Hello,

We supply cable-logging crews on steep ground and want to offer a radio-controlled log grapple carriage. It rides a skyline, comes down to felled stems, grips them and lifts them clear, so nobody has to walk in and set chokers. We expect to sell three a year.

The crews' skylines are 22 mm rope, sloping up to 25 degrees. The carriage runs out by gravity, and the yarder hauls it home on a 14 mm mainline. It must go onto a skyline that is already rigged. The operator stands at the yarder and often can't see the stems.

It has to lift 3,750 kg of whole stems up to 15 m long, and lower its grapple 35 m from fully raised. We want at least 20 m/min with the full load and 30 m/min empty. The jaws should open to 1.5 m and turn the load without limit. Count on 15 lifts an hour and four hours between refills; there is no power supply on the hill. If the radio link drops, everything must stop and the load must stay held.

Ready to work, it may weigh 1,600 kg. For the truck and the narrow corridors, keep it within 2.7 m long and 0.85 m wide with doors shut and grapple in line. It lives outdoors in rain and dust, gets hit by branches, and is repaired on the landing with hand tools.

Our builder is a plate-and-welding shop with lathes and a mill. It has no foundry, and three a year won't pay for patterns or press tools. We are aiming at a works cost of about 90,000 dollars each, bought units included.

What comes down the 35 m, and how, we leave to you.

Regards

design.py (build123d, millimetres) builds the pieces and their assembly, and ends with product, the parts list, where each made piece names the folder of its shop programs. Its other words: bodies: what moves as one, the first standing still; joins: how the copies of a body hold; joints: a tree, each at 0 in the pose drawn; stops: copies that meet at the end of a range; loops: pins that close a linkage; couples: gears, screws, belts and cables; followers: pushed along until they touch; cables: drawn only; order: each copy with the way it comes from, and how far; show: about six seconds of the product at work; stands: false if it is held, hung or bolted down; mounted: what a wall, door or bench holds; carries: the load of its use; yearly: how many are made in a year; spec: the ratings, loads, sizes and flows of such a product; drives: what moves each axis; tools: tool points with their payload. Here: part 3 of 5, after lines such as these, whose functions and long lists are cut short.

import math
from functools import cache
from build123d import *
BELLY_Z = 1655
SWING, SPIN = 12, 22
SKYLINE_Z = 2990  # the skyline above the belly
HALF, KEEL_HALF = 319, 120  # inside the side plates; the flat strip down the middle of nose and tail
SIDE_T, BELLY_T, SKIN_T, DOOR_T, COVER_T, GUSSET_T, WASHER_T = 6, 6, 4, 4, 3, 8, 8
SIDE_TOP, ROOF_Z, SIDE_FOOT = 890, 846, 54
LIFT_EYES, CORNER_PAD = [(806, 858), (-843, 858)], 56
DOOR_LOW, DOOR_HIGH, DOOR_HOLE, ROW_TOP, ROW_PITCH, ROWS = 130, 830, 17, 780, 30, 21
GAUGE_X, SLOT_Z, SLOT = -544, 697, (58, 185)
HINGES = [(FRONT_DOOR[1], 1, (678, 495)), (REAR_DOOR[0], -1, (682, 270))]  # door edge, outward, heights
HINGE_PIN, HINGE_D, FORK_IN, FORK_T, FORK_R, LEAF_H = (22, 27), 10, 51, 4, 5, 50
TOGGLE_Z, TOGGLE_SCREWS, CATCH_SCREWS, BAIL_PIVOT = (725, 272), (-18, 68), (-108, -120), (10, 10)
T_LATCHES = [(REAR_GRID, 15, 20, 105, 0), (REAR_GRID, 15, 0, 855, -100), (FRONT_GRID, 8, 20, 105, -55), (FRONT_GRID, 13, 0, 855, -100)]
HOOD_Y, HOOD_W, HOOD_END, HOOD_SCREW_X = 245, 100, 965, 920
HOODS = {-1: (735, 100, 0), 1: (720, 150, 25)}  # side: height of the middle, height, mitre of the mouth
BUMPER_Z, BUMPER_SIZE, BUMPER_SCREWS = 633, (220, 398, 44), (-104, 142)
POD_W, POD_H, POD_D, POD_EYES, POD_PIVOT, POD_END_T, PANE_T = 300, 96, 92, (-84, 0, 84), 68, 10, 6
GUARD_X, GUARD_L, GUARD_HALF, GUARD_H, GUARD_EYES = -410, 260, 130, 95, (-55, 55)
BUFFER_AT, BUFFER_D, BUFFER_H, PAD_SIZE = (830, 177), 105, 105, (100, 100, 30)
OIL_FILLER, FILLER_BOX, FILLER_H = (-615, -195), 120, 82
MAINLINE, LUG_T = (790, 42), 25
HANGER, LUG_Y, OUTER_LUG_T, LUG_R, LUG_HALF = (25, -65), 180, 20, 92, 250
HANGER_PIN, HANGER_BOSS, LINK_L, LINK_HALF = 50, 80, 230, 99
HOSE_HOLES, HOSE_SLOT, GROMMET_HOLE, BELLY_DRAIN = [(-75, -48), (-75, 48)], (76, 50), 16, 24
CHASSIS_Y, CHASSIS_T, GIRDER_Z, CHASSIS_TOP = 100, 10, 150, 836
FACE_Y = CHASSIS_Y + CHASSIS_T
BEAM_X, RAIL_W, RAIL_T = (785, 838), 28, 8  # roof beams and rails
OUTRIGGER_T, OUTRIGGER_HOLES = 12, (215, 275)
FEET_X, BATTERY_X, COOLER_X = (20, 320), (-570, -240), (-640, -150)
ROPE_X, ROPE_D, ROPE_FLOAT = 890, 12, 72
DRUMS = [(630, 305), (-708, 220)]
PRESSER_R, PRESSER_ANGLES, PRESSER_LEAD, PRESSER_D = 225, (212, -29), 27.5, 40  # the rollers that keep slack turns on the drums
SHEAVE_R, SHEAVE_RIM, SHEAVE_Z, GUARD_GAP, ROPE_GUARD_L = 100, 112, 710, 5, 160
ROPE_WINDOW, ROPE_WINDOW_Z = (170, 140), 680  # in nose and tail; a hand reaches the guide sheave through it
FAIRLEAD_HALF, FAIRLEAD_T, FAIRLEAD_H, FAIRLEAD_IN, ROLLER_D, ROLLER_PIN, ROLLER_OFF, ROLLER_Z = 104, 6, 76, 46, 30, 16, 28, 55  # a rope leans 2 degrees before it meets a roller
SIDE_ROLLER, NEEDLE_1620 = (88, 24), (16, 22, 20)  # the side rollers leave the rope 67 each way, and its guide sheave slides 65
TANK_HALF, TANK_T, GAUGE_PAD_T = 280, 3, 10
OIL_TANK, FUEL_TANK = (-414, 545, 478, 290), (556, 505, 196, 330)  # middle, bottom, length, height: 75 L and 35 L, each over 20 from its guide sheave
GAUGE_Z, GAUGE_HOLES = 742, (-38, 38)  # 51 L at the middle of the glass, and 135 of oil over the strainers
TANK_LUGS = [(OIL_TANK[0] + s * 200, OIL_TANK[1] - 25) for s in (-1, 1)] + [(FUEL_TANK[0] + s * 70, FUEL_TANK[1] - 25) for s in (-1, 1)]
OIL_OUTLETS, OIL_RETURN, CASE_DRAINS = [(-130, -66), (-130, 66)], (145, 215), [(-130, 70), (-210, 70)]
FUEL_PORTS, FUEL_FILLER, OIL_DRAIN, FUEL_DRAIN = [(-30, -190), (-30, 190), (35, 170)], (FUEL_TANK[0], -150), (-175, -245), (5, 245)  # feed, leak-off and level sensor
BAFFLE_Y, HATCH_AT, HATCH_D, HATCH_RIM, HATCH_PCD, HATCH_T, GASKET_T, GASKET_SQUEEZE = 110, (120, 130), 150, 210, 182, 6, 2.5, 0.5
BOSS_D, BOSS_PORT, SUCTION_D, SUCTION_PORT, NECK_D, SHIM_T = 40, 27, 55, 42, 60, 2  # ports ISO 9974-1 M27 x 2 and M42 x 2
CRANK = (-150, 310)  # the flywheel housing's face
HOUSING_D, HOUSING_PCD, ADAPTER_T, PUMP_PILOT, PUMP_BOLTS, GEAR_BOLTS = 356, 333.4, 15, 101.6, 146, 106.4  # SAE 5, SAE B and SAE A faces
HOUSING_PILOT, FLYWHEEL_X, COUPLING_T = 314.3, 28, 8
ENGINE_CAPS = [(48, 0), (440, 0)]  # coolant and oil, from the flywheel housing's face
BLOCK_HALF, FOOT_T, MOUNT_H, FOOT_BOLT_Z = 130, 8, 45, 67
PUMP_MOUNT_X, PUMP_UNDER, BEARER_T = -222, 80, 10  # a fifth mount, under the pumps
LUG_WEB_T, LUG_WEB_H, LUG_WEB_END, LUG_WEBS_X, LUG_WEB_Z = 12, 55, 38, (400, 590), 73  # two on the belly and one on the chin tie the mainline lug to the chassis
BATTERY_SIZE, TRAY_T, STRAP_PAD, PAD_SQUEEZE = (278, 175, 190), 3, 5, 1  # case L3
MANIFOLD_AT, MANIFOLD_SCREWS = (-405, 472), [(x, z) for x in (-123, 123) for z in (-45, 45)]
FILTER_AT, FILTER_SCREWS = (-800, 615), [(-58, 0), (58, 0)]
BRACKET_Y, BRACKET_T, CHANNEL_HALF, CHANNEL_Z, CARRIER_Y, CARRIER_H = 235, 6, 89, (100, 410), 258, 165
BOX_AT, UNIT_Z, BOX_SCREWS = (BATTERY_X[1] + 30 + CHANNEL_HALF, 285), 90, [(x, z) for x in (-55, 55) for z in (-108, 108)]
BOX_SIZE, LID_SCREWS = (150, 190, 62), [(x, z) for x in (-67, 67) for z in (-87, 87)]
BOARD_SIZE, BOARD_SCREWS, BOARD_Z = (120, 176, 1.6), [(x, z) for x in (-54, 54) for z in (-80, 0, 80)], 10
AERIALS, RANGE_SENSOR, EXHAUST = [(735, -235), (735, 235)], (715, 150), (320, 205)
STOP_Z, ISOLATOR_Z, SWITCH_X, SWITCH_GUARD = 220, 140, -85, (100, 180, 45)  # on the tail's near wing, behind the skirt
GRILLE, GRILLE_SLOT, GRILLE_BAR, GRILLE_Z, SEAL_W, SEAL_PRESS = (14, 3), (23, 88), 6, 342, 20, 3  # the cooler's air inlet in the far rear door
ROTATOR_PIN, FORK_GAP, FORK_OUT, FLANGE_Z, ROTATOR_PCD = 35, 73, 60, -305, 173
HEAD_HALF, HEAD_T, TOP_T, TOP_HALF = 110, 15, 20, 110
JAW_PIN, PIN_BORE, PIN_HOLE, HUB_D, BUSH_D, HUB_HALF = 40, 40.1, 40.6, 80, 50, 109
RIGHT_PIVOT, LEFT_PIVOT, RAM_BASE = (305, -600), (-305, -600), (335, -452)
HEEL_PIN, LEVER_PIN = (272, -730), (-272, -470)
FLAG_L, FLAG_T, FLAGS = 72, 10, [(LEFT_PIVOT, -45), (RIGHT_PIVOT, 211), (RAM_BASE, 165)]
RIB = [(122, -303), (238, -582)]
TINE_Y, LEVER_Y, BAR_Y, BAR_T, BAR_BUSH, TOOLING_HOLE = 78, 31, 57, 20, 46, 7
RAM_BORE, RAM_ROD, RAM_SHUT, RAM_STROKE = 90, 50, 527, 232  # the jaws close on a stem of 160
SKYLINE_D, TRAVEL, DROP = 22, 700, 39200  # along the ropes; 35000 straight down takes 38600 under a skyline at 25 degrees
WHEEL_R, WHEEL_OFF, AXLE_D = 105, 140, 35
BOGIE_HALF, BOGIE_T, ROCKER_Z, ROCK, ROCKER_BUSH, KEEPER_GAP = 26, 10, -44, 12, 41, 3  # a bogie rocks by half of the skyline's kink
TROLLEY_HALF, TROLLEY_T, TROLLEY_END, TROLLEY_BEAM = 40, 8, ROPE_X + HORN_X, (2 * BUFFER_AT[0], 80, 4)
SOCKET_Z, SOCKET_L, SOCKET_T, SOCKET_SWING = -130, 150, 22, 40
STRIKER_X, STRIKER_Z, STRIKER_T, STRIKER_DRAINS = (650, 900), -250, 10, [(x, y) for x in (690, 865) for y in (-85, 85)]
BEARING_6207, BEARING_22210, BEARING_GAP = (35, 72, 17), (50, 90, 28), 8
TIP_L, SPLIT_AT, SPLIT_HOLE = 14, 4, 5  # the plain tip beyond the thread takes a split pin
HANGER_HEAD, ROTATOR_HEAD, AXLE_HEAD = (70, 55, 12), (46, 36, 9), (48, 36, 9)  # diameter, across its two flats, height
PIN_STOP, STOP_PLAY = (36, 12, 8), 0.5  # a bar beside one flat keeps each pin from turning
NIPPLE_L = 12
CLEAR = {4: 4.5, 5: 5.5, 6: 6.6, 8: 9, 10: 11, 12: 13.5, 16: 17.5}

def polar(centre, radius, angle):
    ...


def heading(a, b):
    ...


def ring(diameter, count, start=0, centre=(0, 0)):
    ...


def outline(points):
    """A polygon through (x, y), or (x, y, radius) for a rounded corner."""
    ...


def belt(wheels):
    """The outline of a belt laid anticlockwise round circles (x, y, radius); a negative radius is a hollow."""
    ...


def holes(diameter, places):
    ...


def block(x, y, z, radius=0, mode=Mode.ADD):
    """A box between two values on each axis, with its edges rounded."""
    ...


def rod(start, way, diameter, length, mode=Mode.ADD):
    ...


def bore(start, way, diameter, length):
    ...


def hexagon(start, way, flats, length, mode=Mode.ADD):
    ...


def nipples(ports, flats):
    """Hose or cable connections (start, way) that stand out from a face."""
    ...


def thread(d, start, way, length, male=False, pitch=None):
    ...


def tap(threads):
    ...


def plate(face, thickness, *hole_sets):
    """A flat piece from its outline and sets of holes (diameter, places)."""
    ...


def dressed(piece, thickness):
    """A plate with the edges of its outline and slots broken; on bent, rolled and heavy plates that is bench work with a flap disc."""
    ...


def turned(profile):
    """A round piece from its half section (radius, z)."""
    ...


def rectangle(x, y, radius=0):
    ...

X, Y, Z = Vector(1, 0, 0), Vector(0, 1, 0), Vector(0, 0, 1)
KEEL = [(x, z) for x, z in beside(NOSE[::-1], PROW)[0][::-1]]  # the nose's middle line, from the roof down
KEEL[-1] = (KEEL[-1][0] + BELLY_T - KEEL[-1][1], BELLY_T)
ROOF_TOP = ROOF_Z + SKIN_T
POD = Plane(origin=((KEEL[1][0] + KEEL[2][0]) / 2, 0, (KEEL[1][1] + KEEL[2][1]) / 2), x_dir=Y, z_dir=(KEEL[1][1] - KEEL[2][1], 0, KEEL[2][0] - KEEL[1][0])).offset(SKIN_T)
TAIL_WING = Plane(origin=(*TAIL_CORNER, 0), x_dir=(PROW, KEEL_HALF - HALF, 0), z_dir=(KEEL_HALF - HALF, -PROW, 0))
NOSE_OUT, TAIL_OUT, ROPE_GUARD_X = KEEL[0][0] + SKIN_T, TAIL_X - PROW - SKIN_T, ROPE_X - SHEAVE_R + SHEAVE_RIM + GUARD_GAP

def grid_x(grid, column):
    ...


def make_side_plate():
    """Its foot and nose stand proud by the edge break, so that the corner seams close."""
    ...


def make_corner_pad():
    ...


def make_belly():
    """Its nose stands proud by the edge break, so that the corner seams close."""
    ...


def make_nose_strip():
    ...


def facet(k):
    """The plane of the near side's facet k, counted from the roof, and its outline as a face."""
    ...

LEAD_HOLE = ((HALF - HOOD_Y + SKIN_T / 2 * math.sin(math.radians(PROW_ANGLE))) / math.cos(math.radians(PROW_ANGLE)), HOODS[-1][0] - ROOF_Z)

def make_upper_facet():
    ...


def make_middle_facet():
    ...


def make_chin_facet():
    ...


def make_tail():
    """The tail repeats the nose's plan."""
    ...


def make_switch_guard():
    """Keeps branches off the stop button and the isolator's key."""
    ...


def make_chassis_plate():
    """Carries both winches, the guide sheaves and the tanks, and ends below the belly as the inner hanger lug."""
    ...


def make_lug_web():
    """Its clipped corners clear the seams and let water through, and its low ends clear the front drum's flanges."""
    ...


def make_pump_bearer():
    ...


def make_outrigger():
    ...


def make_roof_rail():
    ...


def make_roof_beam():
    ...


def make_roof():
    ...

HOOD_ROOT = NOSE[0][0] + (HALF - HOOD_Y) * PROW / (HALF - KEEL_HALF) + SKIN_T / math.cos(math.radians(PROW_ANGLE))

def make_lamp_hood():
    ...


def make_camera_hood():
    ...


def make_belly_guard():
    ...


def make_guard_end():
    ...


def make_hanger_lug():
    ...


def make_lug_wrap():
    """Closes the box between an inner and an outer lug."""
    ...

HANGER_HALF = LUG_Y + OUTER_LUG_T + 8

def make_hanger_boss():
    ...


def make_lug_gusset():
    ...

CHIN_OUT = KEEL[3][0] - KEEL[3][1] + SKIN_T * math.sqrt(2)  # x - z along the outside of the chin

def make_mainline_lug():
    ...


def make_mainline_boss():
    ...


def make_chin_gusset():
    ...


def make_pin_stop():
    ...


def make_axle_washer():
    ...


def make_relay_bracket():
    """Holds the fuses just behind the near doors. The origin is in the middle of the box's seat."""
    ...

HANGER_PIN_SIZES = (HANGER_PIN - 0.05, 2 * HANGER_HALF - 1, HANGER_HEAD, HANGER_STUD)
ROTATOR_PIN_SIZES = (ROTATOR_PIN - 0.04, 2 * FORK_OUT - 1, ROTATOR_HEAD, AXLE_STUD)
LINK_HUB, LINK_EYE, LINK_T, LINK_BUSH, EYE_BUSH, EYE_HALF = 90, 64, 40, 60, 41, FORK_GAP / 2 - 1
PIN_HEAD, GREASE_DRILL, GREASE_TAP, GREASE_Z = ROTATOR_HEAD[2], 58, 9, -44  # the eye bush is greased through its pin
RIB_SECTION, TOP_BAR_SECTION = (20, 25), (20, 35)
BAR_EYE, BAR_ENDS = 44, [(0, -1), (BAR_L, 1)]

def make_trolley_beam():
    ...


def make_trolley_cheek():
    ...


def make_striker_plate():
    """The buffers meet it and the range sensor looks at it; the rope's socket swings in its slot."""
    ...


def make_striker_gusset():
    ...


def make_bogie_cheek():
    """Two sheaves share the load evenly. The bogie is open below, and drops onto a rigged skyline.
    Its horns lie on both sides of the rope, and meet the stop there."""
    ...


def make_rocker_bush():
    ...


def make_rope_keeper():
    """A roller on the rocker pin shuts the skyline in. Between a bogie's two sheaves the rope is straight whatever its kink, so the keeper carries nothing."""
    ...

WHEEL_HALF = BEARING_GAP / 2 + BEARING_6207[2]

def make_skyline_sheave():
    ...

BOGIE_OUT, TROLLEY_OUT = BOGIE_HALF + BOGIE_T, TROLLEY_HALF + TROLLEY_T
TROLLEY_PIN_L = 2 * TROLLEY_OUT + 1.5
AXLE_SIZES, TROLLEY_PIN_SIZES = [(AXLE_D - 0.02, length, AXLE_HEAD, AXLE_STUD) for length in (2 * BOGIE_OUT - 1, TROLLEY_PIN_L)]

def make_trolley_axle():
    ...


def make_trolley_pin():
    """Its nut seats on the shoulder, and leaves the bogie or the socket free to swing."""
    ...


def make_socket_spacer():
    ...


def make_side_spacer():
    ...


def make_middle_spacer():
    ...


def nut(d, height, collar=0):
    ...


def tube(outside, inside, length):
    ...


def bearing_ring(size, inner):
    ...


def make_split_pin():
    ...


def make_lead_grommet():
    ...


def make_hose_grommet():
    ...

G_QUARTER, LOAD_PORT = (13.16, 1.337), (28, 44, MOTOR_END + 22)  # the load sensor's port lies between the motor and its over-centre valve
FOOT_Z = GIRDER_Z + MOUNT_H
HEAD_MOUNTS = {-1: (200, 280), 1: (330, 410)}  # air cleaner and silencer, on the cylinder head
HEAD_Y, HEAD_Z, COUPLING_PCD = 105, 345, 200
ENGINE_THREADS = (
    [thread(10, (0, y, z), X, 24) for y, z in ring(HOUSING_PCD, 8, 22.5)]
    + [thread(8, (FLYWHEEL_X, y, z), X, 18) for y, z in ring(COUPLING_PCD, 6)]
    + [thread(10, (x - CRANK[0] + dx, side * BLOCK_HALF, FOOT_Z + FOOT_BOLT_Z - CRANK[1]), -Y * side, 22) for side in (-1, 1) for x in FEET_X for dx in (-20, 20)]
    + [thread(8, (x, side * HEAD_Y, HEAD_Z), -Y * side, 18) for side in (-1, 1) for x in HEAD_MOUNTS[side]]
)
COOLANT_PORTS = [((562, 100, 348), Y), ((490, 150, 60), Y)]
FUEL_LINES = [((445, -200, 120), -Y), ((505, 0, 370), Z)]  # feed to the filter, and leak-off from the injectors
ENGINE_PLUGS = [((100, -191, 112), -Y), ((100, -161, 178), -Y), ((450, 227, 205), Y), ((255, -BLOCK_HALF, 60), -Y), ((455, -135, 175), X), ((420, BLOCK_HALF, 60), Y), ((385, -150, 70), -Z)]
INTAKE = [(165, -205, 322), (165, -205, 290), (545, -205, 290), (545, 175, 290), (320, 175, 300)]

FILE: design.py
def make_engine():
    with BuildPart() as part:
        rod((0, 0, 0), X, HOUSING_D, 90)  # flywheel housing
        block((85, 520), (-BLOCK_HALF, BLOCK_HALF), (-85, 110), 12)  # crankcase
        block((90, 520), (-98, 98), (90, 290), 10)  # cylinders
        block((90, 515), (-HEAD_Y, HEAD_Y), (285, 370), 8)  # head
        block((110, 495), (-62, 62), (350, 430), 22)  # rocker cover
        rod((*ENGINE_CAPS[1], 425), Z, 46, 60)  # oil filler
        block((12, 84), (-70, 70), (385, 490), 10)  # header tank, the coolant's highest point
        block((60, 100), (-20, 20), (340, 395))
        block((505, 582), (0, 55), (326, 368), 8)  # thermostat housing
        rod((*ENGINE_CAPS[0], 485), Z, 50, 25)
        block((120, 500), (-88, 88), (-215, -70), 18)  # deep sump, for steep slopes
        block((515, 545), (-105, 125), (-60, 230), 12)  # timing case
        for y, z, diameter in ((0, 0, 130), (0, 195, 105), (170, 205, 64)):  # crank, water pump and alternator pulleys
            rod((540, y, z), X, 30, 15)
            rod((552, y, z), X, diameter, 22)
        with BuildSketch(Plane.YZ.offset(557)):
            add(belt([(0, 0, 66), (170, 205, 33), (0, 195, 53.5)]))
            add(belt([(0, 0, 58), (170, 205, 25), (0, 195, 45.5)]), mode=Mode.SUBTRACT)
        extrude(amount=12)
        rod((425, 170, 205), X, 116, 118)  # alternator
        block((500, 530), (90, 140), (185, 225))
        rod((60, -150, 120), X, 84, 75)  # starter
        rod((80, -140, 178), X, 44, 65)
        block((240, 400), (-172, -90), (115, 235), 10)  # injection pump, with its stop solenoid
        for k in range(4):
            rod((275 + 30 * k, -140, 230), Z, 16, 32)
        rod((400, -135, 175), X, 38, 55)
        block((315, 400), (-172, -120), (70, 125), 5)  # throttle actuator, on the governor
        block((420, 470), (-200, -120), (104, 136), 4)  # fuel filter with water trap
        rod((445, -168, 110), -Z, 64, 105)
        rod((320, BLOCK_HALF - 5, 40), Y, 80, 95)  # oil filter
        rod((120, 122, 280), X, 52, 290)  # exhaust manifold and turbocharger
        rod((185, 175, 300), X, 104, 48)
        rod((233, 175, 300), X, 46, 22)
        rod((255, 175, 300), X, 96, 42)
        rod((160, 175, 300), X, 44, 30)
        rod((290, 175, 300), X, 46, 32)
        block((130, 470), (-132, -95), (268, 310), 10)  # intake manifold
        for start, direction in COOLANT_PORTS:
            rod(start, -direction, 32, 60)
        for a, b in zip(INTAKE, INTAKE[1:]):  # duct from the air cleaner to the turbocharger
            run = Vector(b) - Vector(a)
            rod(a, run, 40, run.length)
        for corner in INTAKE[1:-1]:
            block(*[(v - 24, v + 24) for v in corner], 10)
        nipples(FUEL_LINES + ENGINE_PLUGS, 14)
        bore((0, 0, 0), X, HOUSING_PILOT, FLYWHEEL_X)
        with BuildSketch(Plane.YZ.offset(FLYWHEEL_X)):
            Circle(HOUSING_PILOT / 2)
            Circle(140, mode=Mode.SUBTRACT)
        extrude(amount=45, mode=Mode.SUBTRACT)
        bore((FLYWHEEL_X, 0, 0), X, 70, 17)
        tap(ENGINE_THREADS)
    return part.part

def make_coupling():
    with BuildPart() as part:
        rod((FLYWHEEL_X, 0, 0), -X, 216, COUPLING_T)
        rod((2, 0, 0), X, 60, 36)
        bore((2, 0, 0), X, 22, 36)
        for y, z in ring(COUPLING_PCD, 6):
            bore((FLYWHEEL_X, y, z), -X, CLEAR[8], COUPLING_T)
    return part.part


PUMP_FLANGE, PUMP_END = 18, -215
PUMP_THREADS = [thread(10, (PUMP_END, y, z), X, 22) for y, z in ring(GEAR_BOLTS, 2, 90)] + [thread(10, (PUMP_MOUNT_X - CRANK[0], 0, -PUMP_UNDER), Z, 18)]

FLANK_Y, GEAR_L = 70, 145
LOOP_PORTS = [((x, FLANK_Y + 4, -24), Z) for x in (-115, -155)]
CHARGE_INLET = ((PUMP_END, FLANK_Y, -50), -X)
CHARGE_PORTS = [((x, -20, -PUMP_UNDER), -Z) for x in (-190, -150)] + [((-42, 30, 70), Z)]  # to and from the charge filter, and the case drain
PUMP_PLUG = ((-90, 0, 105), Z)
GEAR_PORTS = [((PUMP_END - 20, -FLANK_Y, -10), -X), ((PUMP_END - 60, 26, 42), Z), ((PUMP_END - 120, 26, 42), Z)]  # common inlet, grapple, fan


def make_hoist_pump():
    with BuildPart() as part:
        with BuildSketch(Plane.YZ.offset(-ADAPTER_T)):
            add(belt([(PUMP_BOLTS / 2, 0, 15), (0, 0, 62), (-PUMP_BOLTS / 2, 0, 15), (0, -1, 62)]))
            holes(CLEAR[12], ring(PUMP_BOLTS, 2))
        extrude(amount=-PUMP_FLANGE)
        rod((-ADAPTER_T, 0, 0), X, PUMP_PILOT - 0.05, 9)
        rod((-ADAPTER_T, 0, 0), X, 22, 48)
        block((PUMP_END, -ADAPTER_T - 10), (-58, 58), (-PUMP_UNDER, 70), 10)
        block((-125, -55), (-40, 40), (60, 105), 5)  # stroke control, with a coil on each side
        rod((-90, -62, 85), Y, 36, 124)
        for (x, y, z), _ in LOOP_PORTS:  # steel elbows
            block((x - 17, x + 17), (50, y + 17), (z - 34, z), 2)
        block((PUMP_END, PUMP_END + 40), (45, FLANK_Y + 24), (CHARGE_INLET[0][2] - 24, CHARGE_INLET[0][2] + 24), 2)
        nipples(LOOP_PORTS + CHARGE_PORTS, 27)
        nipples([CHARGE_INLET], 41)
        nipples([PUMP_PLUG], 14)
        bore((PUMP_END, 0, 0), X, 82.6, 8)
        tap(PUMP_THREADS)
    return part.part


def make_gear_pump():
    with BuildPart() as part:
        with BuildSketch(Plane.YZ.offset(PUMP_END)):
            add(belt([(0, GEAR_BOLTS / 2, 12), (-1, 0, 46), (0, -GEAR_BOLTS / 2, 12), (1, 0, 46)]))
            holes(CLEAR[10], ring(GEAR_BOLTS, 2, 90))
        extrude(amount=-12)
        rod((PUMP_END, 0, 0), X, 82.55, 6)
        block((PUMP_END - GEAR_L, PUMP_END - 8), (-44, 44), (-42, 42), 10)
        x, y, z = GEAR_PORTS[0][0]
        block((x, x + 18), (y - 24, -40), (z - 24, z + 24), 2)  # suction elbow
        nipples(GEAR_PORTS[:1], 41)
        nipples(GEAR_PORTS[1:], 27)
    return part.part


@cache
def make_engine_mount():
    with BuildPart() as part:
        add(turned([(0, -12), (5, -12), (5, 0), (30, 0), (30, 4), (26, 10), (26, MOUNT_H - 10), (30, MOUNT_H - 4), (30, MOUNT_H), (0, MOUNT_H)]))
        bore((0, 0, MOUNT_H), -Z, 10, 16)
    return part.part


CAN_Y, CAN_Z, CAN_D = 205, 450, 130


def can(side, start, end):
    """A drum on a banded bracket that is screwed to the cylinder head."""
    first, last = HEAD_MOUNTS[side]
    with BuildPart() as part:
        rod((start, side * CAN_Y, CAN_Z), X, CAN_D, end - start)
        fillet(part.edges().filter_by(GeomType.CIRCLE), 12)
        rod((first + 20, side * CAN_Y, CAN_Z), X, CAN_D + 6, last - first - 40)
        block((first - 14, last + 14), sorted((side * HEAD_Y, side * (HEAD_Y + 6))), (HEAD_Z - 16, CAN_Z))
        block((first + 20, last - 20), sorted((side * HEAD_Y, side * (CAN_Y - 55))), (CAN_Z - 24, CAN_Z))
        for x in (first, last):
            bore((x, side * HEAD_Y, HEAD_Z), Y * side, CLEAR[8], 6)
    return part.part


def make_air_cleaner():
    with BuildPart() as part:
        add(can(-1, 130, 410))
        rod((405, -CAN_Y, CAN_Z), X, 46, 35)
        rod((INTAKE[0][0], -CAN_Y, CAN_Z), -Z, 40, 85)
    return part.part


def make_silencer():
    with BuildPart() as part:
        add(can(1, 60, 500))
        rod((EXHAUST[0] - CRANK[0], EXHAUST[1], CAN_Z), Z, 44, ROOF_TOP + 25 - CRANK[1] - CAN_Z)
        bore((EXHAUST[0] - CRANK[0], EXHAUST[1], CAN_Z + 40), Z, 40, 200)
        with Locations(Pos(EXHAUST[0] - CRANK[0], EXHAUST[1], ROOF_TOP + 27.5 - CRANK[1]) * Rot(0, 8, 0)):  # rain flap
            Cylinder(25, 2)
        rod((128, 175, 282), Z, 46, CAN_Z - 300)
        rod((128, 175, 300), X, 40, 32)
    return part.part


COOLER_HALF, COOLER_H = (COOLER_X[1] - COOLER_X[0]) / 2, 350

WATER_PORTS = [((COOLER_HALF - 22, -25, z), X) for z in (320, 200)]
OIL_PORTS = [((side * (COOLER_HALF - 22), -25, 120), X * side) for side in (1, -1)]
FAN_PLUG, FAN_PORT, SHROUD_Y = ((0, -128, 128), -Z), ((0, -133, 230), Z), 13


def make_cooler():
    """Origin between its feet. Coolant above, oil below. The fan draws 1.2 m3/s of outside air through the door, and its motor empties into the oil core."""
    half = COOLER_HALF - 22
    with BuildPart() as part:
        block((-COOLER_HALF - 16, COOLER_HALF + 16), (-45, 8.5), (0, 8))
        block((-half, half), (-72, 6), (8, COOLER_H), 4)
        with Locations((0, 6, 179)), GridLocations(22, 0, 17, 1):
            Box(14, 8, COOLER_H - 60, mode=Mode.SUBTRACT)
        with BuildSketch(Plane.XZ.offset(-SHROUD_Y)):
            add(rectangle((-half, half), (22, COOLER_H)))
            add(rectangle((SEAL_W - half, half - SEAL_W), (22 + SEAL_W, COOLER_H - SEAL_W)), mode=Mode.SUBTRACT)
        extrude(amount=SHROUD_Y - 2)
        rod((0, -70, 179), -Y, 320, 42)
        bore((0, -112, 179), Y, 304, 34)
        rod((0, -76, 179), -Y, 104, 68)
        with Locations(*[Pos(0, -95, 179) * Rot(0, angle, 0) * Pos(98, 0, 0) * Rot(30, 0, 0) for angle in range(0, 360, 45)]):
            Box(100, 3, 36)
        rod((0, -128, 179), X, 16, 190)  # the motor's return pipe
        block((178, 202), (-140, -70), (167, 191), 4)
        nipples(WATER_PORTS + OIL_PORTS, 30)
        nipples([FAN_PORT], 22)
        nipples([FAN_PLUG], 12)
        for side in (-1, 1):
            bore((side * COOLER_HALF, 0, 0), Z, CLEAR[10], 8)
    return part.part


def make_cooler_seal():
    """A foam frame between cooler and door, so that no hot air comes round; it passes over the nut of the door's keeper."""
    half, (grid, column, row, _, _) = COOLER_HALF - 22, T_LATCHES[0]
    keeper = (grid_x(grid, column) - sum(COOLER_X) / 2, ROW_TOP - ROW_PITCH * row - GIRDER_Z)
    with BuildPart() as part:
        with BuildSketch():
            add(rectangle((-half, half), (22, COOLER_H)))
            add(rectangle((SEAL_W - half, half - SEAL_W), (22 + SEAL_W, COOLER_H - SEAL_W)), mode=Mode.SUBTRACT)
            add(rectangle((keeper[0] - 24, keeper[0] + 24), (22, keeper[1] + 22)))
            holes(20, [keeper])
        extrude(amount=HALF + SIDE_T - OUTRIGGER_HOLES[1] - SHROUD_Y + SEAL_PRESS)
    return part.part


POSTS = [((side * (BATTERY_SIZE[0] / 2 - 24), 26 - BATTERY_SIZE[1] / 2, BATTERY_SIZE[2] - 2), Z) for side in (-1, 1)]  # plus, minus


def make_battery():
    length, width, height = BATTERY_SIZE
    with BuildPart() as part:
        block((-length / 2, length / 2), (-width / 2, width / 2), (0, height), 4)
        for side in (-1, 1):
            with Locations((side * (length / 2 - 20), -width / 2 + 22, height)):
                Box(44, 48, 40, mode=Mode.SUBTRACT)
        for post, up in POSTS:
            rod(post, -up, 18, 18)
    return part.part


FUSE_STUD, EARTH_STUDS = ((0, 0, 30), Z), [((x, 0, 8), Z) for x in (-10, 10)]


def post_clamp(height, studs):
    with BuildPart() as part:
        block((-17, 17), (-17, 17), (-15, height), 2)
        nipples(studs, 14)
        bore((0, 0, -15), Z, 18, 15)
    return part.part


def make_main_fuse():
    return post_clamp(FUSE_STUD[0][2], [FUSE_STUD])


def make_earth_terminal():
    return post_clamp(EARTH_STUDS[0][0][2], EARTH_STUDS)


MANIFOLD_T = 70
SUPPLY_PORTS = [((x, y, 0), -Z) for x, y in ((40, 20), (85, 20), (-45, 0))]  # loop B and A, gear pump
RETURN_PORT, DRAIN_PORT = ((-3, 12, 0), -Z), ((135, -34, 35), X)
WINCH_PORTS = [[((side * 135, y, z), X * side) for y, z in ((38, 52), (2, 52), (38, 18), (2, 18))] for side in (1, -1)]  # A, B, drain, brake
GRAPPLE_PORTS = [((x, -57, 20), -Y) for x in (-15, 20, 55, 90)]
VALVE_PLUG = ((84, 0, MANIFOLD_T + 62), X)
DT_L, DT_SIZES = 36, {2: (18, 18), 8: (36, 24), 18: (42, 28)}  # Deutsch DT plugs by their poles, 13 A a contact


def power_plug(socket, poles, across):
    start, direction = socket
    with BuildSketch(Plane(origin=Vector(start) - direction, x_dir=across, z_dir=direction)) as section:
        RectangleRounded(*DT_SIZES[poles], 4)
    add(extrude(section.sketch, amount=DT_L + 1, mode=Mode.PRIVATE))


def make_manifold():
    """Trim valve, brake valve, 400 bar reliefs and two pressure sensors in the block; a solenoid valve each for rotator and jaws on it.
    A gallery links the front motor's B to the rear one's A, so that the two lie in series: they turn alike, and share the pressure as their ropes share the load.
    The trim valve feeds or bleeds that link, and so makes up for leakage and keeps both ropes equally long. The flushing shuttle bleeds 25 L/min from the loop's low side into the return, and so through the cooler.
    The motors' drains and the brakes' vent have a gallery and a hose to the tank of their own, apart from that return."""
    with BuildPart() as part:
        block((-135, 135), (-57, 57), (0, MANIFOLD_T), 2)
        for y in (-26, 26):
            block((-36, 36), (y - 23, y + 23), (MANIFOLD_T - 1, MANIFOLD_T + 48), 3)
            rod((-100, y, MANIFOLD_T + 25), X, 44, 200)
            block((-84, -56), (y - 14, y + 14), (MANIFOLD_T + 40, MANIFOLD_T + 72), 2)
        block((56, VALVE_PLUG[0][0]), (-40, 40), (MANIFOLD_T + 40, MANIFOLD_T + 79), 2)  # junction box
        for x in (-95, -58):  # flushing shuttle and its relief
            hexagon((x, -56, 45), -Y, 27, 22)
        nipples(SUPPLY_PORTS + WINCH_PORTS[0] + WINCH_PORTS[1] + GRAPPLE_PORTS + [DRAIN_PORT], 24)
        nipples([RETURN_PORT], 32)
        power_plug(VALVE_PLUG, 18, Y)
        for x, y in MANIFOLD_SCREWS:
            bore((x, y, 0), Z, CLEAR[8], MANIFOLD_T)
    return part.part


FILTER_PORTS = [((20, 24, OIL_RETURN[0] - FACE_Y), Y), ((0, -18, 125), -Y)]  # out and in


@cache
def make_oil_filter():
    with BuildPart() as part:
        block((-70, 70), (-18, 18), (0, 8), 2)
        block((-44, 44), (-24, 24), (4, 100), 6)
        rod((0, -22, 56), -Y, 94, 160)
        block((-20, 20), (-18, 18), (96, 145), 3)  # inlet elbow
        nipples(FILTER_PORTS, 32)
        for x, y in FILTER_SCREWS:
            bore((x, y, 0), Z, CLEAR[8], 8)
    return part.part


def box_lugs():
    for x, y in BOX_SCREWS:
        block((x - 11, x + 11), sorted((y * 0.85, y * 1.1)), (0, 6))
        bore((x, y, 0), Z, CLEAR[6], 6)


BOX_THREADS = [thread(4, (x, y, BOX_SIZE[2]), -Z, 12) for x, y in LID_SCREWS] + [thread(4, (x, y, BOARD_Z), -Z, 8) for x, y in BOARD_SCREWS]
GLANDS = [((x, -BOX_SIZE[1] / 2, z), -Y) for z in (28, 49) for x in range(-40, 41, 20)] + [((20, BOX_SIZE[1] / 2, 40), Y)]
LINK_GLAND = ((-25, BOX_SIZE[1] / 2, 40), Y)  # M20
SOCKET_PINS = [((-BOX_SIZE[0] / 2, y, 24), -X) for y in range(-80, 81, 20)] + [((-25, -BOX_SIZE[1] / 2, 24), -Y)]
LINK_PLUG, OUTPUT_PLUG = [((x, BOX_SIZE[1] / 2, 22), Y) for x in (20, -23)]
RADIO_PLUGS, STOP_PLUG = [((-BOX_SIZE[0] / 2, y, 24), -X) for y in range(-75, 51, 25)], ((-25, -BOX_SIZE[1] / 2, 22), -Y)


def make_relay_box():
    width, length, height = BOX_SIZE
    with BuildPart() as part:
        with BuildSketch():
            RectangleRounded(width, length, 8)
        extrude(amount=height)
        box_lugs()
        with BuildSketch(Plane.XY.offset(3)):
            RectangleRounded(width - 6, length - 6, 5)
            with Locations(*[(x * 1.03, y * 1.03) for x, y in LID_SCREWS]):
                Rectangle(14, 14, mode=Mode.SUBTRACT)
        extrude(amount=height, mode=Mode.SUBTRACT)
        for x, y in BOARD_SCREWS:
            rod((x, y, 3), Z, 9, BOARD_Z - 3)
        for sockets, flats, way_in in ((GLANDS, 16, 9), ([LINK_GLAND], 24, 13)):
            nipples(sockets, flats)
            for start, direction in sockets:
                bore(Vector(start) - direction * 3, direction, way_in, NIPPLE_L + 3)
        tap(BOX_THREADS)
    return part.part


def make_relay_lid():
    width, length, _ = BOX_SIZE
    return plate(rectangle((-width / 2, width / 2), (-length / 2, length / 2), 8), 4, (CLEAR[4], LID_SCREWS))


def sealed_unit(sockets, plugs, fins):
    width, length, _ = BOX_SIZE
    with BuildPart() as part:
        block((-width / 2, width / 2), (-length / 2, length / 2), (0, 42), 6)
        box_lugs()
        for k in range(fins):
            block((-41 + 13 * k, -37 + 13 * k), (-75, 75), (40, 50))
        nipples(sockets, 14)  # keyed M12 sockets: 4 A a contact with up to five poles, 2 A with eight
        for socket, poles in plugs:
            power_plug(socket, poles, X)
    return part.part


def make_controller():
    return sealed_unit(SOCKET_PINS, [(LINK_PLUG, 8), (OUTPUT_PLUG, 18)], 7)


def make_radio():
    return sealed_unit(RADIO_PLUGS, [(STOP_PLUG, 2)], 0)


# ---------------------------------------------------------------- Rotator and cylinder
ROTATOR_PORTS = [(72, y, -74) for y in (-51, -24, 24, 51)]
ROTATOR_THREADS = [thread(16.7, port, -X, 14, pitch=1.337) for port in ROTATOR_PORTS]  # G3/8
FLANGE_H, ELBOW_TURNS = 22, (58, 30, -30, -58)
SHAFT_PORTS = [((0, y, FLANGE_Z - 8), -Z) for y in (14, -14)]


def make_rotator_housing():
    with BuildPart() as part:
        # Top cover, stator and bottom cover
        add(turned([(0, -98), (92, -98, 4), (92, -124), (87, -126), (87, -172), (91, -175), (91, -218), (88, -220), (88, -230, 4), (45.05, -230), (45.05, -180.05),
                    (62, -180.05), (62, -124.95), (30.05, -124.95), (30.05, -104), (0, -104)]))
        for x, y in ring(166, 12, 15):  # ribs over the tie screws, and their heads
            rod((x, y, -124), -Z, 14, 51)
        for x, y in ring(152, 12, 15):
            rod((x, y, -230), -Z, 15, 8)
        block((-70, 72), (-70, 70), (-102, -50), 8)
        for side in (-1, 1):
            with BuildSketch(Plane.YZ.offset(side * FORK_GAP / 2)):
                add(belt([(-58, -52, 0), (58, -52, 0), (0, 0, 36)]))
                holes(ROTATOR_PIN, [(0, 0)])
            extrude(amount=side * (FORK_OUT - FORK_GAP / 2))
        ledge = -ROTATOR_HEAD[1] / 2 - STOP_PLAY  # the pin's flat lies on it
        block((FORK_OUT - 1, FORK_OUT + PIN_STOP[2]), (-16, 16), (ledge - PIN_STOP[1], ledge))
        for reach in (-192, 148):  # hose guards, turned up at their ends
            root = math.copysign(40, reach)
            with BuildSketch(Plane.XY.offset(-112)):
                add(outline([(root, -84), (reach, -74, 35), (reach, 74, 35), (root, 84)]))
                add(outline([(root, -70), (reach * 0.92, -62, 24), (reach * 0.92, 62, 24), (root, 70)]), mode=Mode.SUBTRACT)
            extrude(amount=24)
            block(sorted((reach * 0.93, reach * 1.01)), (-42, 42), (-108, -70), 5)
        tap(ROTATOR_THREADS)
    return part.part


@cache
def make_port_elbow():
    with BuildPart() as part:
        rod((0, 0, 0), -X, 16.7, 12)
        hexagon((0, 0, 0), X, 20, 8)
        rod((8, 0, 0), X, 20, 24)
        rod((22, 0, 0), Z, 15, 22)
        hexagon((22, 0, 18), Z, 19, 12)
        rod((22, 0, 30), Z, 19, 18)
    return part.part


def make_rotator_shaft():
    top = FLANGE_Z + FLANGE_H
    with BuildPart() as part:
        add(turned([(0, -105), (30, -105), (30, -125), (58, -125), (58, -180), (45, -180), (45, -236), (66, -236), (66, top), (100, top), (100, FLANGE_Z), (50, FLANGE_Z), (50, FLANGE_Z - 8), (0, FLANGE_Z - 8)]))
        for angle in (90, 270):
            way = Vector(*polar((0, 0), 1, angle))
            rod(way * 55 + Z * -260, way, 42, 34)
            hexagon(way * 89 + Z * -260, way, 24, 8)
        nipples(SHAFT_PORTS, 19)
        for x, y in ring(ROTATOR_PCD, 6):
            bore((x, y, FLANGE_Z), Z, CLEAR[16], FLANGE_H)
    return part.part


PISTON_L, RAM_FLOOR, RAM_END = 60, 75, 440
RAM_PORTS = [((116, y, 66), X) for y in (-14, 14)]


def make_ram_barrel():
    """x runs from the base pin toward the rod."""
    with BuildPart() as part:
        rod((0, -HUB_HALF, 0), Y, 74, 2 * HUB_HALF)  # cross tube, bushed at both ends
        for y in (-62, -34, 26, 54):  # its collars
            rod((0, y, 0), Y, 80, 8)
        block((10, 52), (-30, 30), (-24, 24))
        rod((48, 0, 0), X, RAM_BORE + 15, RAM_END - 48)
        block((76, 116), (-28, 28), (42, 78), 3)  # load-holding check valve with its relief, and the pipe to the rod's end
        for y in (-14, 14):  # their cartridges stand in the opening of the head's cover
            hexagon((96, y, 77), Z, 19, 20)
            rod((96, y, 77), Z, 12, 32)
        rod((110, 0, 53), X, 10, RAM_END - 180)
        rod((RAM_END - 70, 0, 45), Z, 22, 18)
        nipples(RAM_PORTS, 17)
        bore((0, -HUB_HALF, 0), Y, JAW_PIN + 0.1, 2 * HUB_HALF)
        bore((RAM_FLOOR, 0, 0), X, RAM_BORE + 0.1, RAM_STROKE + PISTON_L)
        bore((RAM_FLOOR, 0, 0), X, RAM_ROD + 0.1, RAM_END)
    return part.part


def make_ram_rod():
    """x runs from the rod's pin away from the barrel."""
    with BuildPart() as part:
        rod((0, 1 - LEVER_Y, 0), Y, 70, 2 * LEVER_Y - 2)
        rod((0, 0, 0), -X, RAM_ROD, RAM_SHUT - RAM_FLOOR)
        rod((RAM_FLOOR - RAM_SHUT, 0, 0), X, RAM_BORE, PISTON_L)
        bore((0, -LEVER_Y, 0), Y, JAW_PIN + 0.1, 2 * LEVER_Y)
    return part.part


# ---------------------------------------------------------------- Rigging: x along the mainline from the shackle's bolt
SHACKLE_GAP, SHACKLE_EYE, BOW_X, BOW_R, BOW_D = 26, 30, 92, 52, 30
LINK_X, LINK_R, LINK_D = 183, 32, 24
SOCKET_X = 2 * LINK_X - (BOW_X + BOW_R) + 1


def make_shackle_bow():
    y = SHACKLE_GAP + SHACKLE_EYE / 2
    with BuildPart() as part:
        with BuildLine() as path:
            bow = CenterArc((BOW_X, 0), BOW_R, -97, 194)
            for end in (0, 1):
                Line(bow @ end, bow @ end + (bow % end) * (62 if end else -62))
        start = min(path.line.vertices(), key=lambda v: (v.X, v.Y))
        with BuildSketch(Plane(origin=tuple(start), z_dir=bow % 0)):
            Circle(BOW_D / 2)
        sweep(path=path.wire())
        for side in (-1, 1):
            with Locations(Pos(0, side * y, 0) * Rot(90, 0, 0)):
                add(turned([(0, -SHACKLE_EYE / 2), (38, -SHACKLE_EYE / 2, 10), (38, SHACKLE_EYE / 2, 10), (0, SHACKLE_EYE / 2)]))
        bore((0, -100, 0), Y, 35.4, 200)
    return part.part


SHACKLE_OUT = SHACKLE_GAP + SHACKLE_EYE


def make_shackle_bolt():
    with BuildPart() as part:
        hexagon((0, -SHACKLE_OUT, 0), -Y, 40, 18)
        rod((0, -SHACKLE_OUT, 0), Y, 35, 2 * SHACKLE_OUT - 1)
        rod((0, 0, 0), Y, 24, SHACKLE_OUT + 34)
    return part.part


@cache
def make_coupling_half():
    """Half of a hinged coupling link, open toward +x; the origin is on its pin."""
    crown = BOW_X + BOW_R - (BOW_D + LINK_D) / 2 - 0.3 - LINK_X + LINK_R
    with BuildPart() as part:
        with BuildLine(Plane.XZ) as path:
            Line((-17, LINK_R), (crown, LINK_R))
            CenterArc((crown, 0), LINK_R, 90, 180)
            Line((crown, -LINK_R), (-17, -LINK_R))
        with BuildSketch(Plane(origin=(-17, 0, LINK_R), z_dir=X)):
            Circle(LINK_D / 2)
        sweep(path=path.wire())
        for z in (LINK_R, -LINK_R):
            rod((0, 0, z + 0.1), Z, 30, 11)
            block((-22, 0), (-7, 7), (z + 0.1, z + 9))
        bore((0, 0, -60), Z, 14, 120)
    return part.part


def make_wedge_socket():
    with BuildPart() as part:
        with BuildSketch(Plane.XZ):
            add(belt([(0, 0, 25), (58, -24, 0), (82, -56, 5), (150, -14, 5), (150, 14, 5), (60, 20, 0)]))
            holes(28, [(0, 0)])
        extrude(amount=27, both=True)
        block((-30, 52), (-14, 14), (-60, 60), mode=Mode.SUBTRACT)
        block((140, 232), (-7, 7), (-14, -7.5))  # the wedge's tail, which takes the clip
        bore((90, 0, 0), X, 15, 70)
    return part.part


def make_socket_pin():
    with BuildPart() as part:
        rod((0, -27, 0), Y, 28, 60)
        rod((0, -27, 0), -Y, 36, 7)
    return part.part


def make_rope_clip():
    with BuildPart() as part:
        block((-20, 20), (-24, 24), (-22, 14), 5)
        for y in (-15, 15):
            rod((0, y, 10), Z, 11, 34)
            hexagon((0, y, 14), Z, 18, 12)
        bore((-20, 0, 0), X, 14.5, 40)
        block((-20, 20), (-7, 7), (-14, -7.5), mode=Mode.SUBTRACT)
    return part.part


@cache
def make_rope_socket():
    """The swaged eye of a hoist rope. The rope's other end goes down between the fairlead's rollers with its ferrule first."""
    with BuildPart() as part:
        rod((0, -SOCKET_T / 2, 0), Y, 66, SOCKET_T)
        rod((0, 0, 0), -Z, SOCKET_T - 0.5, SOCKET_L)
        bore((0, -SOCKET_T / 2, 0), Y, AXLE_D + 0.3, SOCKET_T)
    return part.part


STOP_D, STOP_L = 130, 180
SKYLINE_HALF = TROLLEY_END + TRAVEL + STOP_L + 60


@cache
def make_skyline_stop():
    """A steel face on a rubber buffer, and the clamp behind them."""
    r, rope = STOP_D / 2, SKYLINE_D / 2
    return turned([(rope + 3, 0), (r, 0, 2), (r, 10), (r - 16, 10), (r - 5, 40, 60), (r - 16, 70), (r, 70), (r, STOP_L, 5), (rope, STOP_L), (rope, 70), (rope + 3, 70)])


# ================================================================ Where the pieces sit
def at(origin, way=Z, across=None):
    """A piece's z along way, and its x along across."""
    return Plane(origin=origin, z_dir=way, x_dir=across).location


def upright(y, x=0, z=0):
    """For a plate drawn in x and z: its thickness runs from y toward the near side."""
    return at((x, y, z), -Y, X)


def pair(inside, thickness, x=0, z=0):
    return [upright(-inside, x, z), upright(inside + thickness, x, z)]


def athwart(x, z=0):
    """For a plate drawn in y and z: its thickness runs from x toward the nose."""
    return at((x, 0, z), X, Y)


def both_facets(k):
    """The far facet mirrors the near one."""
    plane = facet(k)[0]
    mirrored = [Vector(v.X, -v.Y, v.Z) for v in (plane.origin + plane.z_dir * SKIN_T, -plane.z_dir, plane.x_dir)]
    return [plane.location, at(*mirrored)]


def spot(place, point=(0, 0, 0)):
    return list((place * Pos(*point)).position)


def way(place, direction):
    return list((place * Pos(*direction)).position - place.position)


SIDES = (-1, 1)
OUTSIDE = HALF + SIDE_T
FLIP = Rot(180, 0, 0)
HULL = Pos(0, 0, BELLY_Z)
TROLLEY = HULL * Pos(0, 0, SKYLINE_Z)
LINK = HULL * Pos(HANGER[0], 0, HANGER[1]) * Rot(0, -SWING, 0)
ROTATOR = LINK * Pos(0, 0, -LINK_L)
HEAD = ROTATOR * Rot(0, 0, SPIN)
RAM = HEAD * Pos(RAM_BASE[0], 0, RAM_BASE[1]) * Rot(0, 180 - heading(RAM_BASE, LEVER_PIN), 0) * Rot(0, 0, 180)
SHACKLE = HULL * Pos(MAINLINE[0], 0, MAINLINE[1])
ENGINE = HULL * Pos(CRANK[0], 0, CRANK[1])
WINCHES = [HULL * at((x, 0, z), Y, X) for x, z in DRUMS]
GUIDES = [HULL * at((side * (ROPE_X - SHEAVE_R), 0, SHEAVE_Z), Y, X) for side in (1, -1)]
FAIRLEADS = [HULL * Pos(0, 0, ROOF_TOP) * Rot(0, 0, turn) for turn in (0, 180)]
ROLLERS = [lead * at((ROPE_X + side * ROLLER_OFF, 0, ROLLER_Z), Y, X) for lead in FAIRLEADS for side in SIDES]
SIDE_ROLLERS = [lead * at((ROPE_X, side * SIDE_ROLLER[0], SIDE_ROLLER[1]), X, Y) for lead in FAIRLEADS for side in SIDES]
PRESSERS = [winch * Rot(0, 0, -angle) for winch, angle in zip(WINCHES, PRESSER_ANGLES)]
BOGIES = [TROLLEY * Pos(side * ROPE_X, 0, 0) for side in (1, -1)]
ROCKERS = [bogie * at((0, 0, ROCKER_Z), Y, X) for bogie in BOGIES]
WHEELS = [bogie * at((side * WHEEL_OFF, 0, WHEEL_R), Y, X) for bogie in BOGIES for side in SIDES]
SOCKETS = [TROLLEY * at((side * ROPE_X, 0, SOCKET_Z), Y, X) for side in (1, -1)]
OIL, FUEL = (HULL * Pos(tank[0], 0, tank[1]) for tank in (OIL_TANK, FUEL_TANK))
CAMERA_POD = HULL * POD.location
BATTERY = HULL * Pos(sum(BATTERY_X) / 2, -OUTRIGGER_HOLES[0], GIRDER_Z)
COOLER = HULL * Pos(sum(COOLER_X) / 2, OUTRIGGER_HOLES[1], GIRDER_Z)
CARRIERS = [HULL * Pos(sum(FEET_X) / 2, 0, GIRDER_Z) * Rot(0, 0, turn) for turn in (180, 0)]
RADIO, CONTROLLER = (p * at((0, CARRIER_Y, UNIT_Z), Y, -Z) for p in CARRIERS)
MANIFOLD = HULL * upright(-FACE_Y, *MANIFOLD_AT)
RELAY_BOX = HULL * upright(-BRACKET_Y, *BOX_AT)
HATCH = OIL * at((HATCH_AT[0], TANK_HALF, HATCH_AT[1]), Y, X)
PUMP_MOUNT = HULL * Pos(PUMP_MOUNT_X, 0, CRANK[1] - PUMP_UNDER - MOUNT_H)
FILTERS = [HULL * at((FILTER_AT[0], side * FACE_Y, FILTER_AT[1]), Y * side, X * -side) for side in SIDES]
BUMPER = HULL * athwart(NOSE_OUT + COVER_T, BUMPER_Z)
TAIL_LID = HULL * at((TAIL_OUT, 0, ROPE_WINDOW_Z), -X, -Y)
GAUGE = HULL * upright(-TANK_HALF, GAUGE_X, GAUGE_Z)
FILLER_TOP = HULL * Pos(*OIL_FILLER, ROOF_TOP + FILLER_H)

# Doors, hinges and latches: near side first, and on each side the front door's hinges and the rear door's latches first
hinges = [HULL * at((edge, side * OUTSIDE, z), Z * (side * out), X * out) for side in SIDES for edge, out, heights in HINGES for z in heights]
hinge_pins = [Pos(*spot(hinge, (*HINGE_PIN, 0))) * Pos(0, 0, FORK_IN / 2 + FORK_T) for hinge in hinges]
toggles = [HULL * at((0, side * (OUTSIDE + DOOR_T), z), Y * side, X) for side in SIDES for z in TOGGLE_Z]
rubber_latches = [HULL * at((grid_x(grid, c), side * OUTSIDE, z), Y * side, X * -side) * Rot(0, 0, angle) for side in SIDES for grid, c, _, z, angle in T_LATCHES]
keepers = [HULL * at((grid_x(grid, c), side * (OUTSIDE + DOOR_T), ROW_TOP - ROW_PITCH * r), Y * side, X * (side if r else -side)) for side in SIDES for grid, c, r, _, _ in T_LATCHES]
door_screws = keepers + [t * Pos(x, 0) for t in toggles for x in TOGGLE_SCREWS + CATCH_SCREWS]

outriggers = [HULL * Pos(x, 0, GIRDER_Z - OUTRIGGER_T) * Rot(0, 0, 90 - 90 * side) for side, stations in ((-1, FEET_X + BATTERY_X), (1, FEET_X + COOLER_X)) for x in stations]
lug_gussets = [HULL * at((HANGER[0] + dx - 4 * side, side * (LUG_Y + OUTER_LUG_T), 0), X * side, Y * side) for side in SIDES for dx in (-88, 88)]
CHIN_UP, CHIN_NORMAL = Vector(1, 0, 1).normalized(), Vector(1, 0, -1).normalized()
chin_gussets = [HULL * at(Vector(CHIN_OUT, side * LUG_T / 2, 0) + CHIN_UP * (s + 4 * side), CHIN_UP * -side, Y * side) for side in SIDES for s in (28, 100)]
hoods = {side: HULL * Pos(HOOD_ROOT, side * HOOD_Y, HOODS[side][0]) for side in SIDES}
hood_units = {side: HULL * Pos(HOOD_SCREW_X, side * HOOD_Y, HOODS[side][0]) for side in SIDES}
buffers = [HULL * Pos(BUFFER_AT[0], side * BUFFER_AT[1], ROOF_TOP + PAD_SIZE[2]) for side in SIDES]
# The rear buffers hang from the trolley, and meet the roof over its beam
buffers += [TROLLEY * Pos(-BUFFER_AT[0], side * BUFFER_AT[1], STRIKER_Z - STRIKER_T - PAD_SIZE[2]) * FLIP for side in SIDES]
lug_webs = [HULL * athwart(x, BELLY_T) for x in LUG_WEBS_X] + [HULL * at((KEEL[3][0] - KEEL[3][1] + LUG_WEB_Z, 0, LUG_WEB_Z), CHIN_UP, Y)]
all_rollers = [(p, FAIRLEAD_HALF) for p in ROLLERS] + [(p, FAIRLEAD_IN) for p in SIDE_ROLLERS]
posts = [BATTERY * Pos(0, 0, TRAY_T) * Pos(*post) for post, _ in POSTS]
pod_eyes = [CAMERA_POD * Pos(x, 0, SKIN_T) for x in POD_EYES]
belly_eyes = [HULL * at((GUARD_X + x, 0, 0), -Z, X) for x in GUARD_EYES]
roof_eyes = [HULL * Pos(x, y, ROOF_TOP) for x, y in AERIALS + [RANGE_SENSOR]]
switches = [HULL * TAIL_WING.location * Pos(SWITCH_X, z, SKIN_T) * Rot(0, 0, 90) for z in (STOP_Z, ISOLATOR_Z)]
stud_nuts = [eye * Pos(0, 0, -wall) * FLIP for eyes, wall in ((pod_eyes, SKIN_T), (belly_eyes, BELLY_T), (roof_eyes, SKIN_T)) for eye in eyes]
suction_bosses = [OIL * at((x, y, 0), -Z, -X) for x, y in OIL_OUTLETS]
oil_bosses = [OIL * at((side * (OIL_TANK[2] / 2 + TANK_T), *port), X * side) for side, ports in zip(SIDES, ([OIL_RETURN], CASE_DRAINS)) for port in ports]

fuel_bosses = [FUEL * at((x, y, 0), -Z, X) for x, y in FUEL_PORTS]
load_sensors = [winch * at(LOAD_PORT, X, Y) for winch in WINCHES]
drain_bosses = [tank * at((x, y, 0), -Z) for tank, (x, y) in ((OIL, OIL_DRAIN), (FUEL, FUEL_DRAIN))]
necks = [HULL * Pos(*OIL_FILLER, OIL_TANK[1] + OIL_TANK[3]), HULL * Pos(*FUEL_FILLER, FUEL_TANK[1] + FUEL_TANK[3])]
LUG_SEATS = [(-1, FACE_Y), (1, FACE_Y + SHIM_T)]  # the far lugs stand off their plate, and are shimmed to it
tank_lugs = [HULL * at((x, side * y, z), Y * side, X * -side) for x, z in TANK_LUGS for side, y in LUG_SEATS]
lid_screws = [FILLER_TOP * at((x, FILLER_BOX / 2, -22), Y) for x in (-30, 30)]
feet = [HULL * Pos(x, 0, FOOT_Z) * Rot(0, 0, 90 - 90 * side) for side in SIDES for x in FEET_X]
mounts = [foot * Pos(0, OUTRIGGER_HOLES[0], -MOUNT_H) for foot in feet]
flags = [HEAD * upright(-HEAD_HALF - HEAD_T, *pin) * Rot(0, 0, angle) for pin, angle in FLAGS]
hubs = [HEAD * at((x, 0, z), Y, Vector(side, 0, 0.6)) for side, (x, z) in zip(SIDES, (LEFT_PIVOT, RIGHT_PIVOT))]
link_pins = [HEAD * at((x, 0, z), Y, X) for x, z in (LEVER_PIN, HEEL_PIN)]
bars = [HEAD * p * Rot(0, 0, heading(LEVER_PIN, HEEL_PIN)) for p in pair(BAR_Y, BAR_T, *LEVER_PIN)]
bar_eyes = [p * Pos(x, 0) * Rot(0, 0, 90 - 90 * out) for p in bars for x, out in BAR_ENDS]
grease_points = [p * at((d / 2, 0, 0), X) for p, d in ((hubs[0], HUB_D), (hubs[1], HUB_D), (LINK, LINK_HUB))] + [p * at((BAR_EYE, 0, BAR_T / 2), X) for p in bar_eyes] + [ROTATOR * athwart(FORK_OUT + PIN_HEAD)]
ribs = [HEAD * at((end * RIB[0][0], side * (HEAD_HALF + HEAD_T + RIB_SECTION[1] / 2), RIB[0][1]), Y, (end * (RIB[1][0] - RIB[0][0]), 0, RIB[1][1] - RIB[0][1])) for side in SIDES for end in SIDES]
elbows = [ROTATOR * Pos(*p) * Rot(turn, 0, 0) for p, turn in zip(ROTATOR_PORTS, ELBOW_TURNS)]
rotator_bolts = [HEAD * at((x, y, FLANGE_Z - TOP_T), -Z, X) for x, y in ring(ROTATOR_PCD, 6)]
cheeks = [TROLLEY * Rot(0, 0, turn) * p for turn in (0, 180) for p in pair(TROLLEY_HALF, TROLLEY_T)]
striker_gussets = [TROLLEY * at((end * (BUFFER_AT[0] - GUSSET_T / 2) - side * GUSSET_T / 2, side * TROLLEY_OUT, STRIKER_Z), X * side, Y * side) for end in (1, -1) for side in SIDES]
axle_washers = [p * Pos(0, 0, -BOGIE_OUT) * FLIP for p in WHEELS] + [p * Pos(0, 0, TROLLEY_OUT - TROLLEY_PIN_L) * FLIP for p in ROCKERS + SOCKETS]
bogie_cheeks = [bogie * Rot(0, 0, turn) * p for bogie, turn, step in zip(BOGIES, (0, 180), (1, -1)) for p in pair(BOGIE_HALF, BOGIE_T)[::step]]
# The nutted pins, each under its head; its stop lies toward its own +x
axles = [p * Pos(0, 0, BOGIE_OUT) * Rot(0, 0, 180 * (k % 2)) for k, p in enumerate(WHEELS)]
trolley_pins = [p * Pos(0, 0, TROLLEY_OUT) * Rot(0, 0, 180 * (1 - k % 2)) for k, p in enumerate(ROCKERS + SOCKETS)]
hanger_pin, rotator_pin = HULL * at((HANGER[0], HANGER_HALF, HANGER[1]), Y, X), ROTATOR * at((FORK_OUT, 0, 0), X, -Z)
pin_sets = [(p, AXLE_SIZES) for p in axles] + [(p, TROLLEY_PIN_SIZES) for p in trolley_pins] + [(hanger_pin, HANGER_PIN_SIZES), (rotator_pin, ROTATOR_PIN_SIZES)]
pin_stops = [p * at((head[1] / 2 + STOP_PLAY + PIN_STOP[1] / 2, -PIN_STOP[0] / 2, PIN_STOP[2] / 2), Z, Y) for p, (_, _, head, _) in pin_sets[:-1]]
split_pins = [p * Pos(0, 0, -length - stud - SPLIT_AT) for p, (_, length, _, stud) in pin_sets]


def screws(place, points, z, down=True):
    """Screws whose heads bear at z, with their shanks toward -z if down."""
    return [place * at((x, y, z), Z if down else -Z, X) for x, y in points]


if __name__ == "__main__":
    assembly = Compound(children=[
        # Skyline and trolley
        TROLLEY * at((-SKYLINE_HALF, 0, 0), X) * tube(SKYLINE_D, 0, 2 * SKYLINE_HALF),  # Skyline-1
        *[TROLLEY * at((side * (TROLLEY_END + TRAVEL), 0, 0), X * side) * make_skyline_stop() for side in SIDES],  # Skyline stop
        TROLLEY * Pos(-TROLLEY_BEAM[0] / 2, 0, SOCKET_Z) * make_trolley_beam(),  # Trolley beam-1
        *[p * make_trolley_cheek() for p in cheeks],  # Trolley cheek
        *[TROLLEY * Pos(0, 0, STRIKER_Z - STRIKER_T) * Rot(0, 0, turn) * make_striker_plate() for turn in (0, 180)],  # Striker plate
        *[p * make_striker_gusset() for p in striker_gussets],  # Striker gusset
        *[p * make_bogie_cheek() for p in bogie_cheeks],  # Bogie cheek
        *[p * at((0, 0, side * BOGIE_OUT), Z * -side) * make_rocker_bush() for p in ROCKERS for side in SIDES],  # Rocker bush
        *[p * make_rope_keeper() for p in ROCKERS],  # Rope keeper
        *[p * make_skyline_sheave() for p in WHEELS],  # Skyline sheave
        *[p * Pos(0, 0, z) * bearing_ring(BEARING_6207, False) for p in WHEELS for z in (-WHEEL_HALF, BEARING_GAP / 2)],  # Sheave bearing outer
        *[p * Pos(0, 0, z) * bearing_ring(BEARING_6207, True) for p in WHEELS for z in (-WHEEL_HALF, BEARING_GAP / 2)],  # Sheave bearing inner
        *[p * Pos(0, 0, -BEARING_GAP / 2) * make_middle_spacer() for p in WHEELS],  # Middle spacer
        *[p * Pos(0, 0, z) * make_side_spacer() for p in WHEELS for z in (-BOGIE_HALF, WHEEL_HALF)],  # Side spacer
        *[p * make_trolley_axle() for p in axles],  # Trolley axle
        *[p * make_trolley_pin() for p in trolley_pins],  # Trolley pin
        *[p * at((0, 0, side * TROLLEY_HALF), Z * -side) * make_socket_spacer() for p in SOCKETS for side in SIDES],  # Socket spacer
        *[TROLLEY * Pos(side * ROPE_X, 0, SOCKET_Z) * make_rope_socket() for side in (1, -1)],  # Rope socket
        *[p * make_axle_washer() for p in axle_washers],  # Axle washer
        *[p * Pos(0, 0, WASHER_T) * nut(24, 21.5, 7.2) for p in axle_washers],  # Axle nut
        *[p * make_pin_stop() for p in pin_stops],  # Pin stop
        *[p * make_split_pin() for p in split_pins],  # Split pin
        # Hull
        HULL * dressed(make_belly(), BELLY_T),  # Belly-1
        *[HULL * p * dressed(make_chassis_plate(), CHASSIS_T) for p in pair(CHASSIS_Y, CHASSIS_T)],  # Chassis plate
        *[HULL * p * dressed(make_side_plate(), SIDE_T) for p in pair(HALF, SIDE_T)],  # Side plate
        *[HULL * p * make_corner_pad() for x, z in LIFT_EYES for p in pair(OUTSIDE, SKIN_T, x, z)],  # Corner pad
        HULL * dressed(make_nose_strip(), SKIN_T),  # Nose strip-1
        *[HULL * p * make_upper_facet() for p in both_facets(0)],  # Upper facet
        *[HULL * p * make_middle_facet() for p in both_facets(1)],  # Middle facet
        *[HULL * p * make_chin_facet() for p in both_facets(2)],  # Chin facet
        HULL * dressed(make_tail(), SKIN_T),  # Tail-1
        HULL * TAIL_WING.location * at((SWITCH_X, (STOP_Z + ISOLATOR_Z) / 2, SKIN_T), Y, Z) * make_switch_guard(),  # Switch guard-1
        *[p * make_lug_web() for p in lug_webs],  # Lug web
        PUMP_MOUNT * Pos(0, 0, -BEARER_T) * make_pump_bearer(),  # Pump bearer-1
        *[p * make_outrigger() for p in outriggers],  # Outrigger
        *[HULL * Pos(0, side * (HALF - RAIL_W / 2), ROOF_Z - RAIL_T) * make_roof_rail() for side in SIDES],  # Roof rail
        *[HULL * Pos(0, 0, CHASSIS_TOP) * Rot(0, 0, turn) * make_roof_beam() for turn in (0, 180)],  # Roof beam
        *[HULL * p * dressed(make_hanger_lug(), OUTER_LUG_T) for p in pair(LUG_Y, OUTER_LUG_T)],  # Hanger lug
        *[HULL * p * dressed(make_lug_wrap(), SIDE_T) for p in pair(FACE_Y, LUG_Y - FACE_Y, HANGER[0])],  # Lug wrap
        *[HULL * at((HANGER[0], side * CHASSIS_Y, HANGER[1]), Y * side) * make_hanger_boss() for side in SIDES],  # Hanger boss
        *[p * make_lug_gusset() for p in lug_gussets],  # Lug gusset
        HULL * upright(LUG_T / 2) * dressed(make_mainline_lug(), LUG_T),  # Mainline lug-1
        SHACKLE * upright(25) * make_mainline_boss(),  # Mainline boss-1
        *[p * make_chin_gusset() for p in chin_gussets],  # Chin gusset
        hoods[-1] * make_lamp_hood(),  # Lamp hood-1
        hoods[1] * make_camera_hood(),  # Camera hood-1
        HULL * Pos(GUARD_X, 0, 0) * make_belly_guard(),  # Belly guard-1
        *[HULL * athwart(GUARD_X + x) * make_guard_end() for x in (-GUARD_L / 2, GUARD_L / 2 - SKIN_T)],  # Guard end
        RELAY_BOX * make_relay_bracket(),  # Relay bracket-1
        *[HULL * Pos(x, y, 0) * Rot(0, 0, 90) * make_hose_grommet() for x, y in HOSE_HOLES],  # Hose grommet
        *[HULL * p * Pos(*LEAD_HOLE) * make_lead_grommet() for p in both_facets(0)],  # Lead grommet
        # Roof
        HULL * Pos(0, 0, ROOF_Z) * make_roof(),  # Roof-1
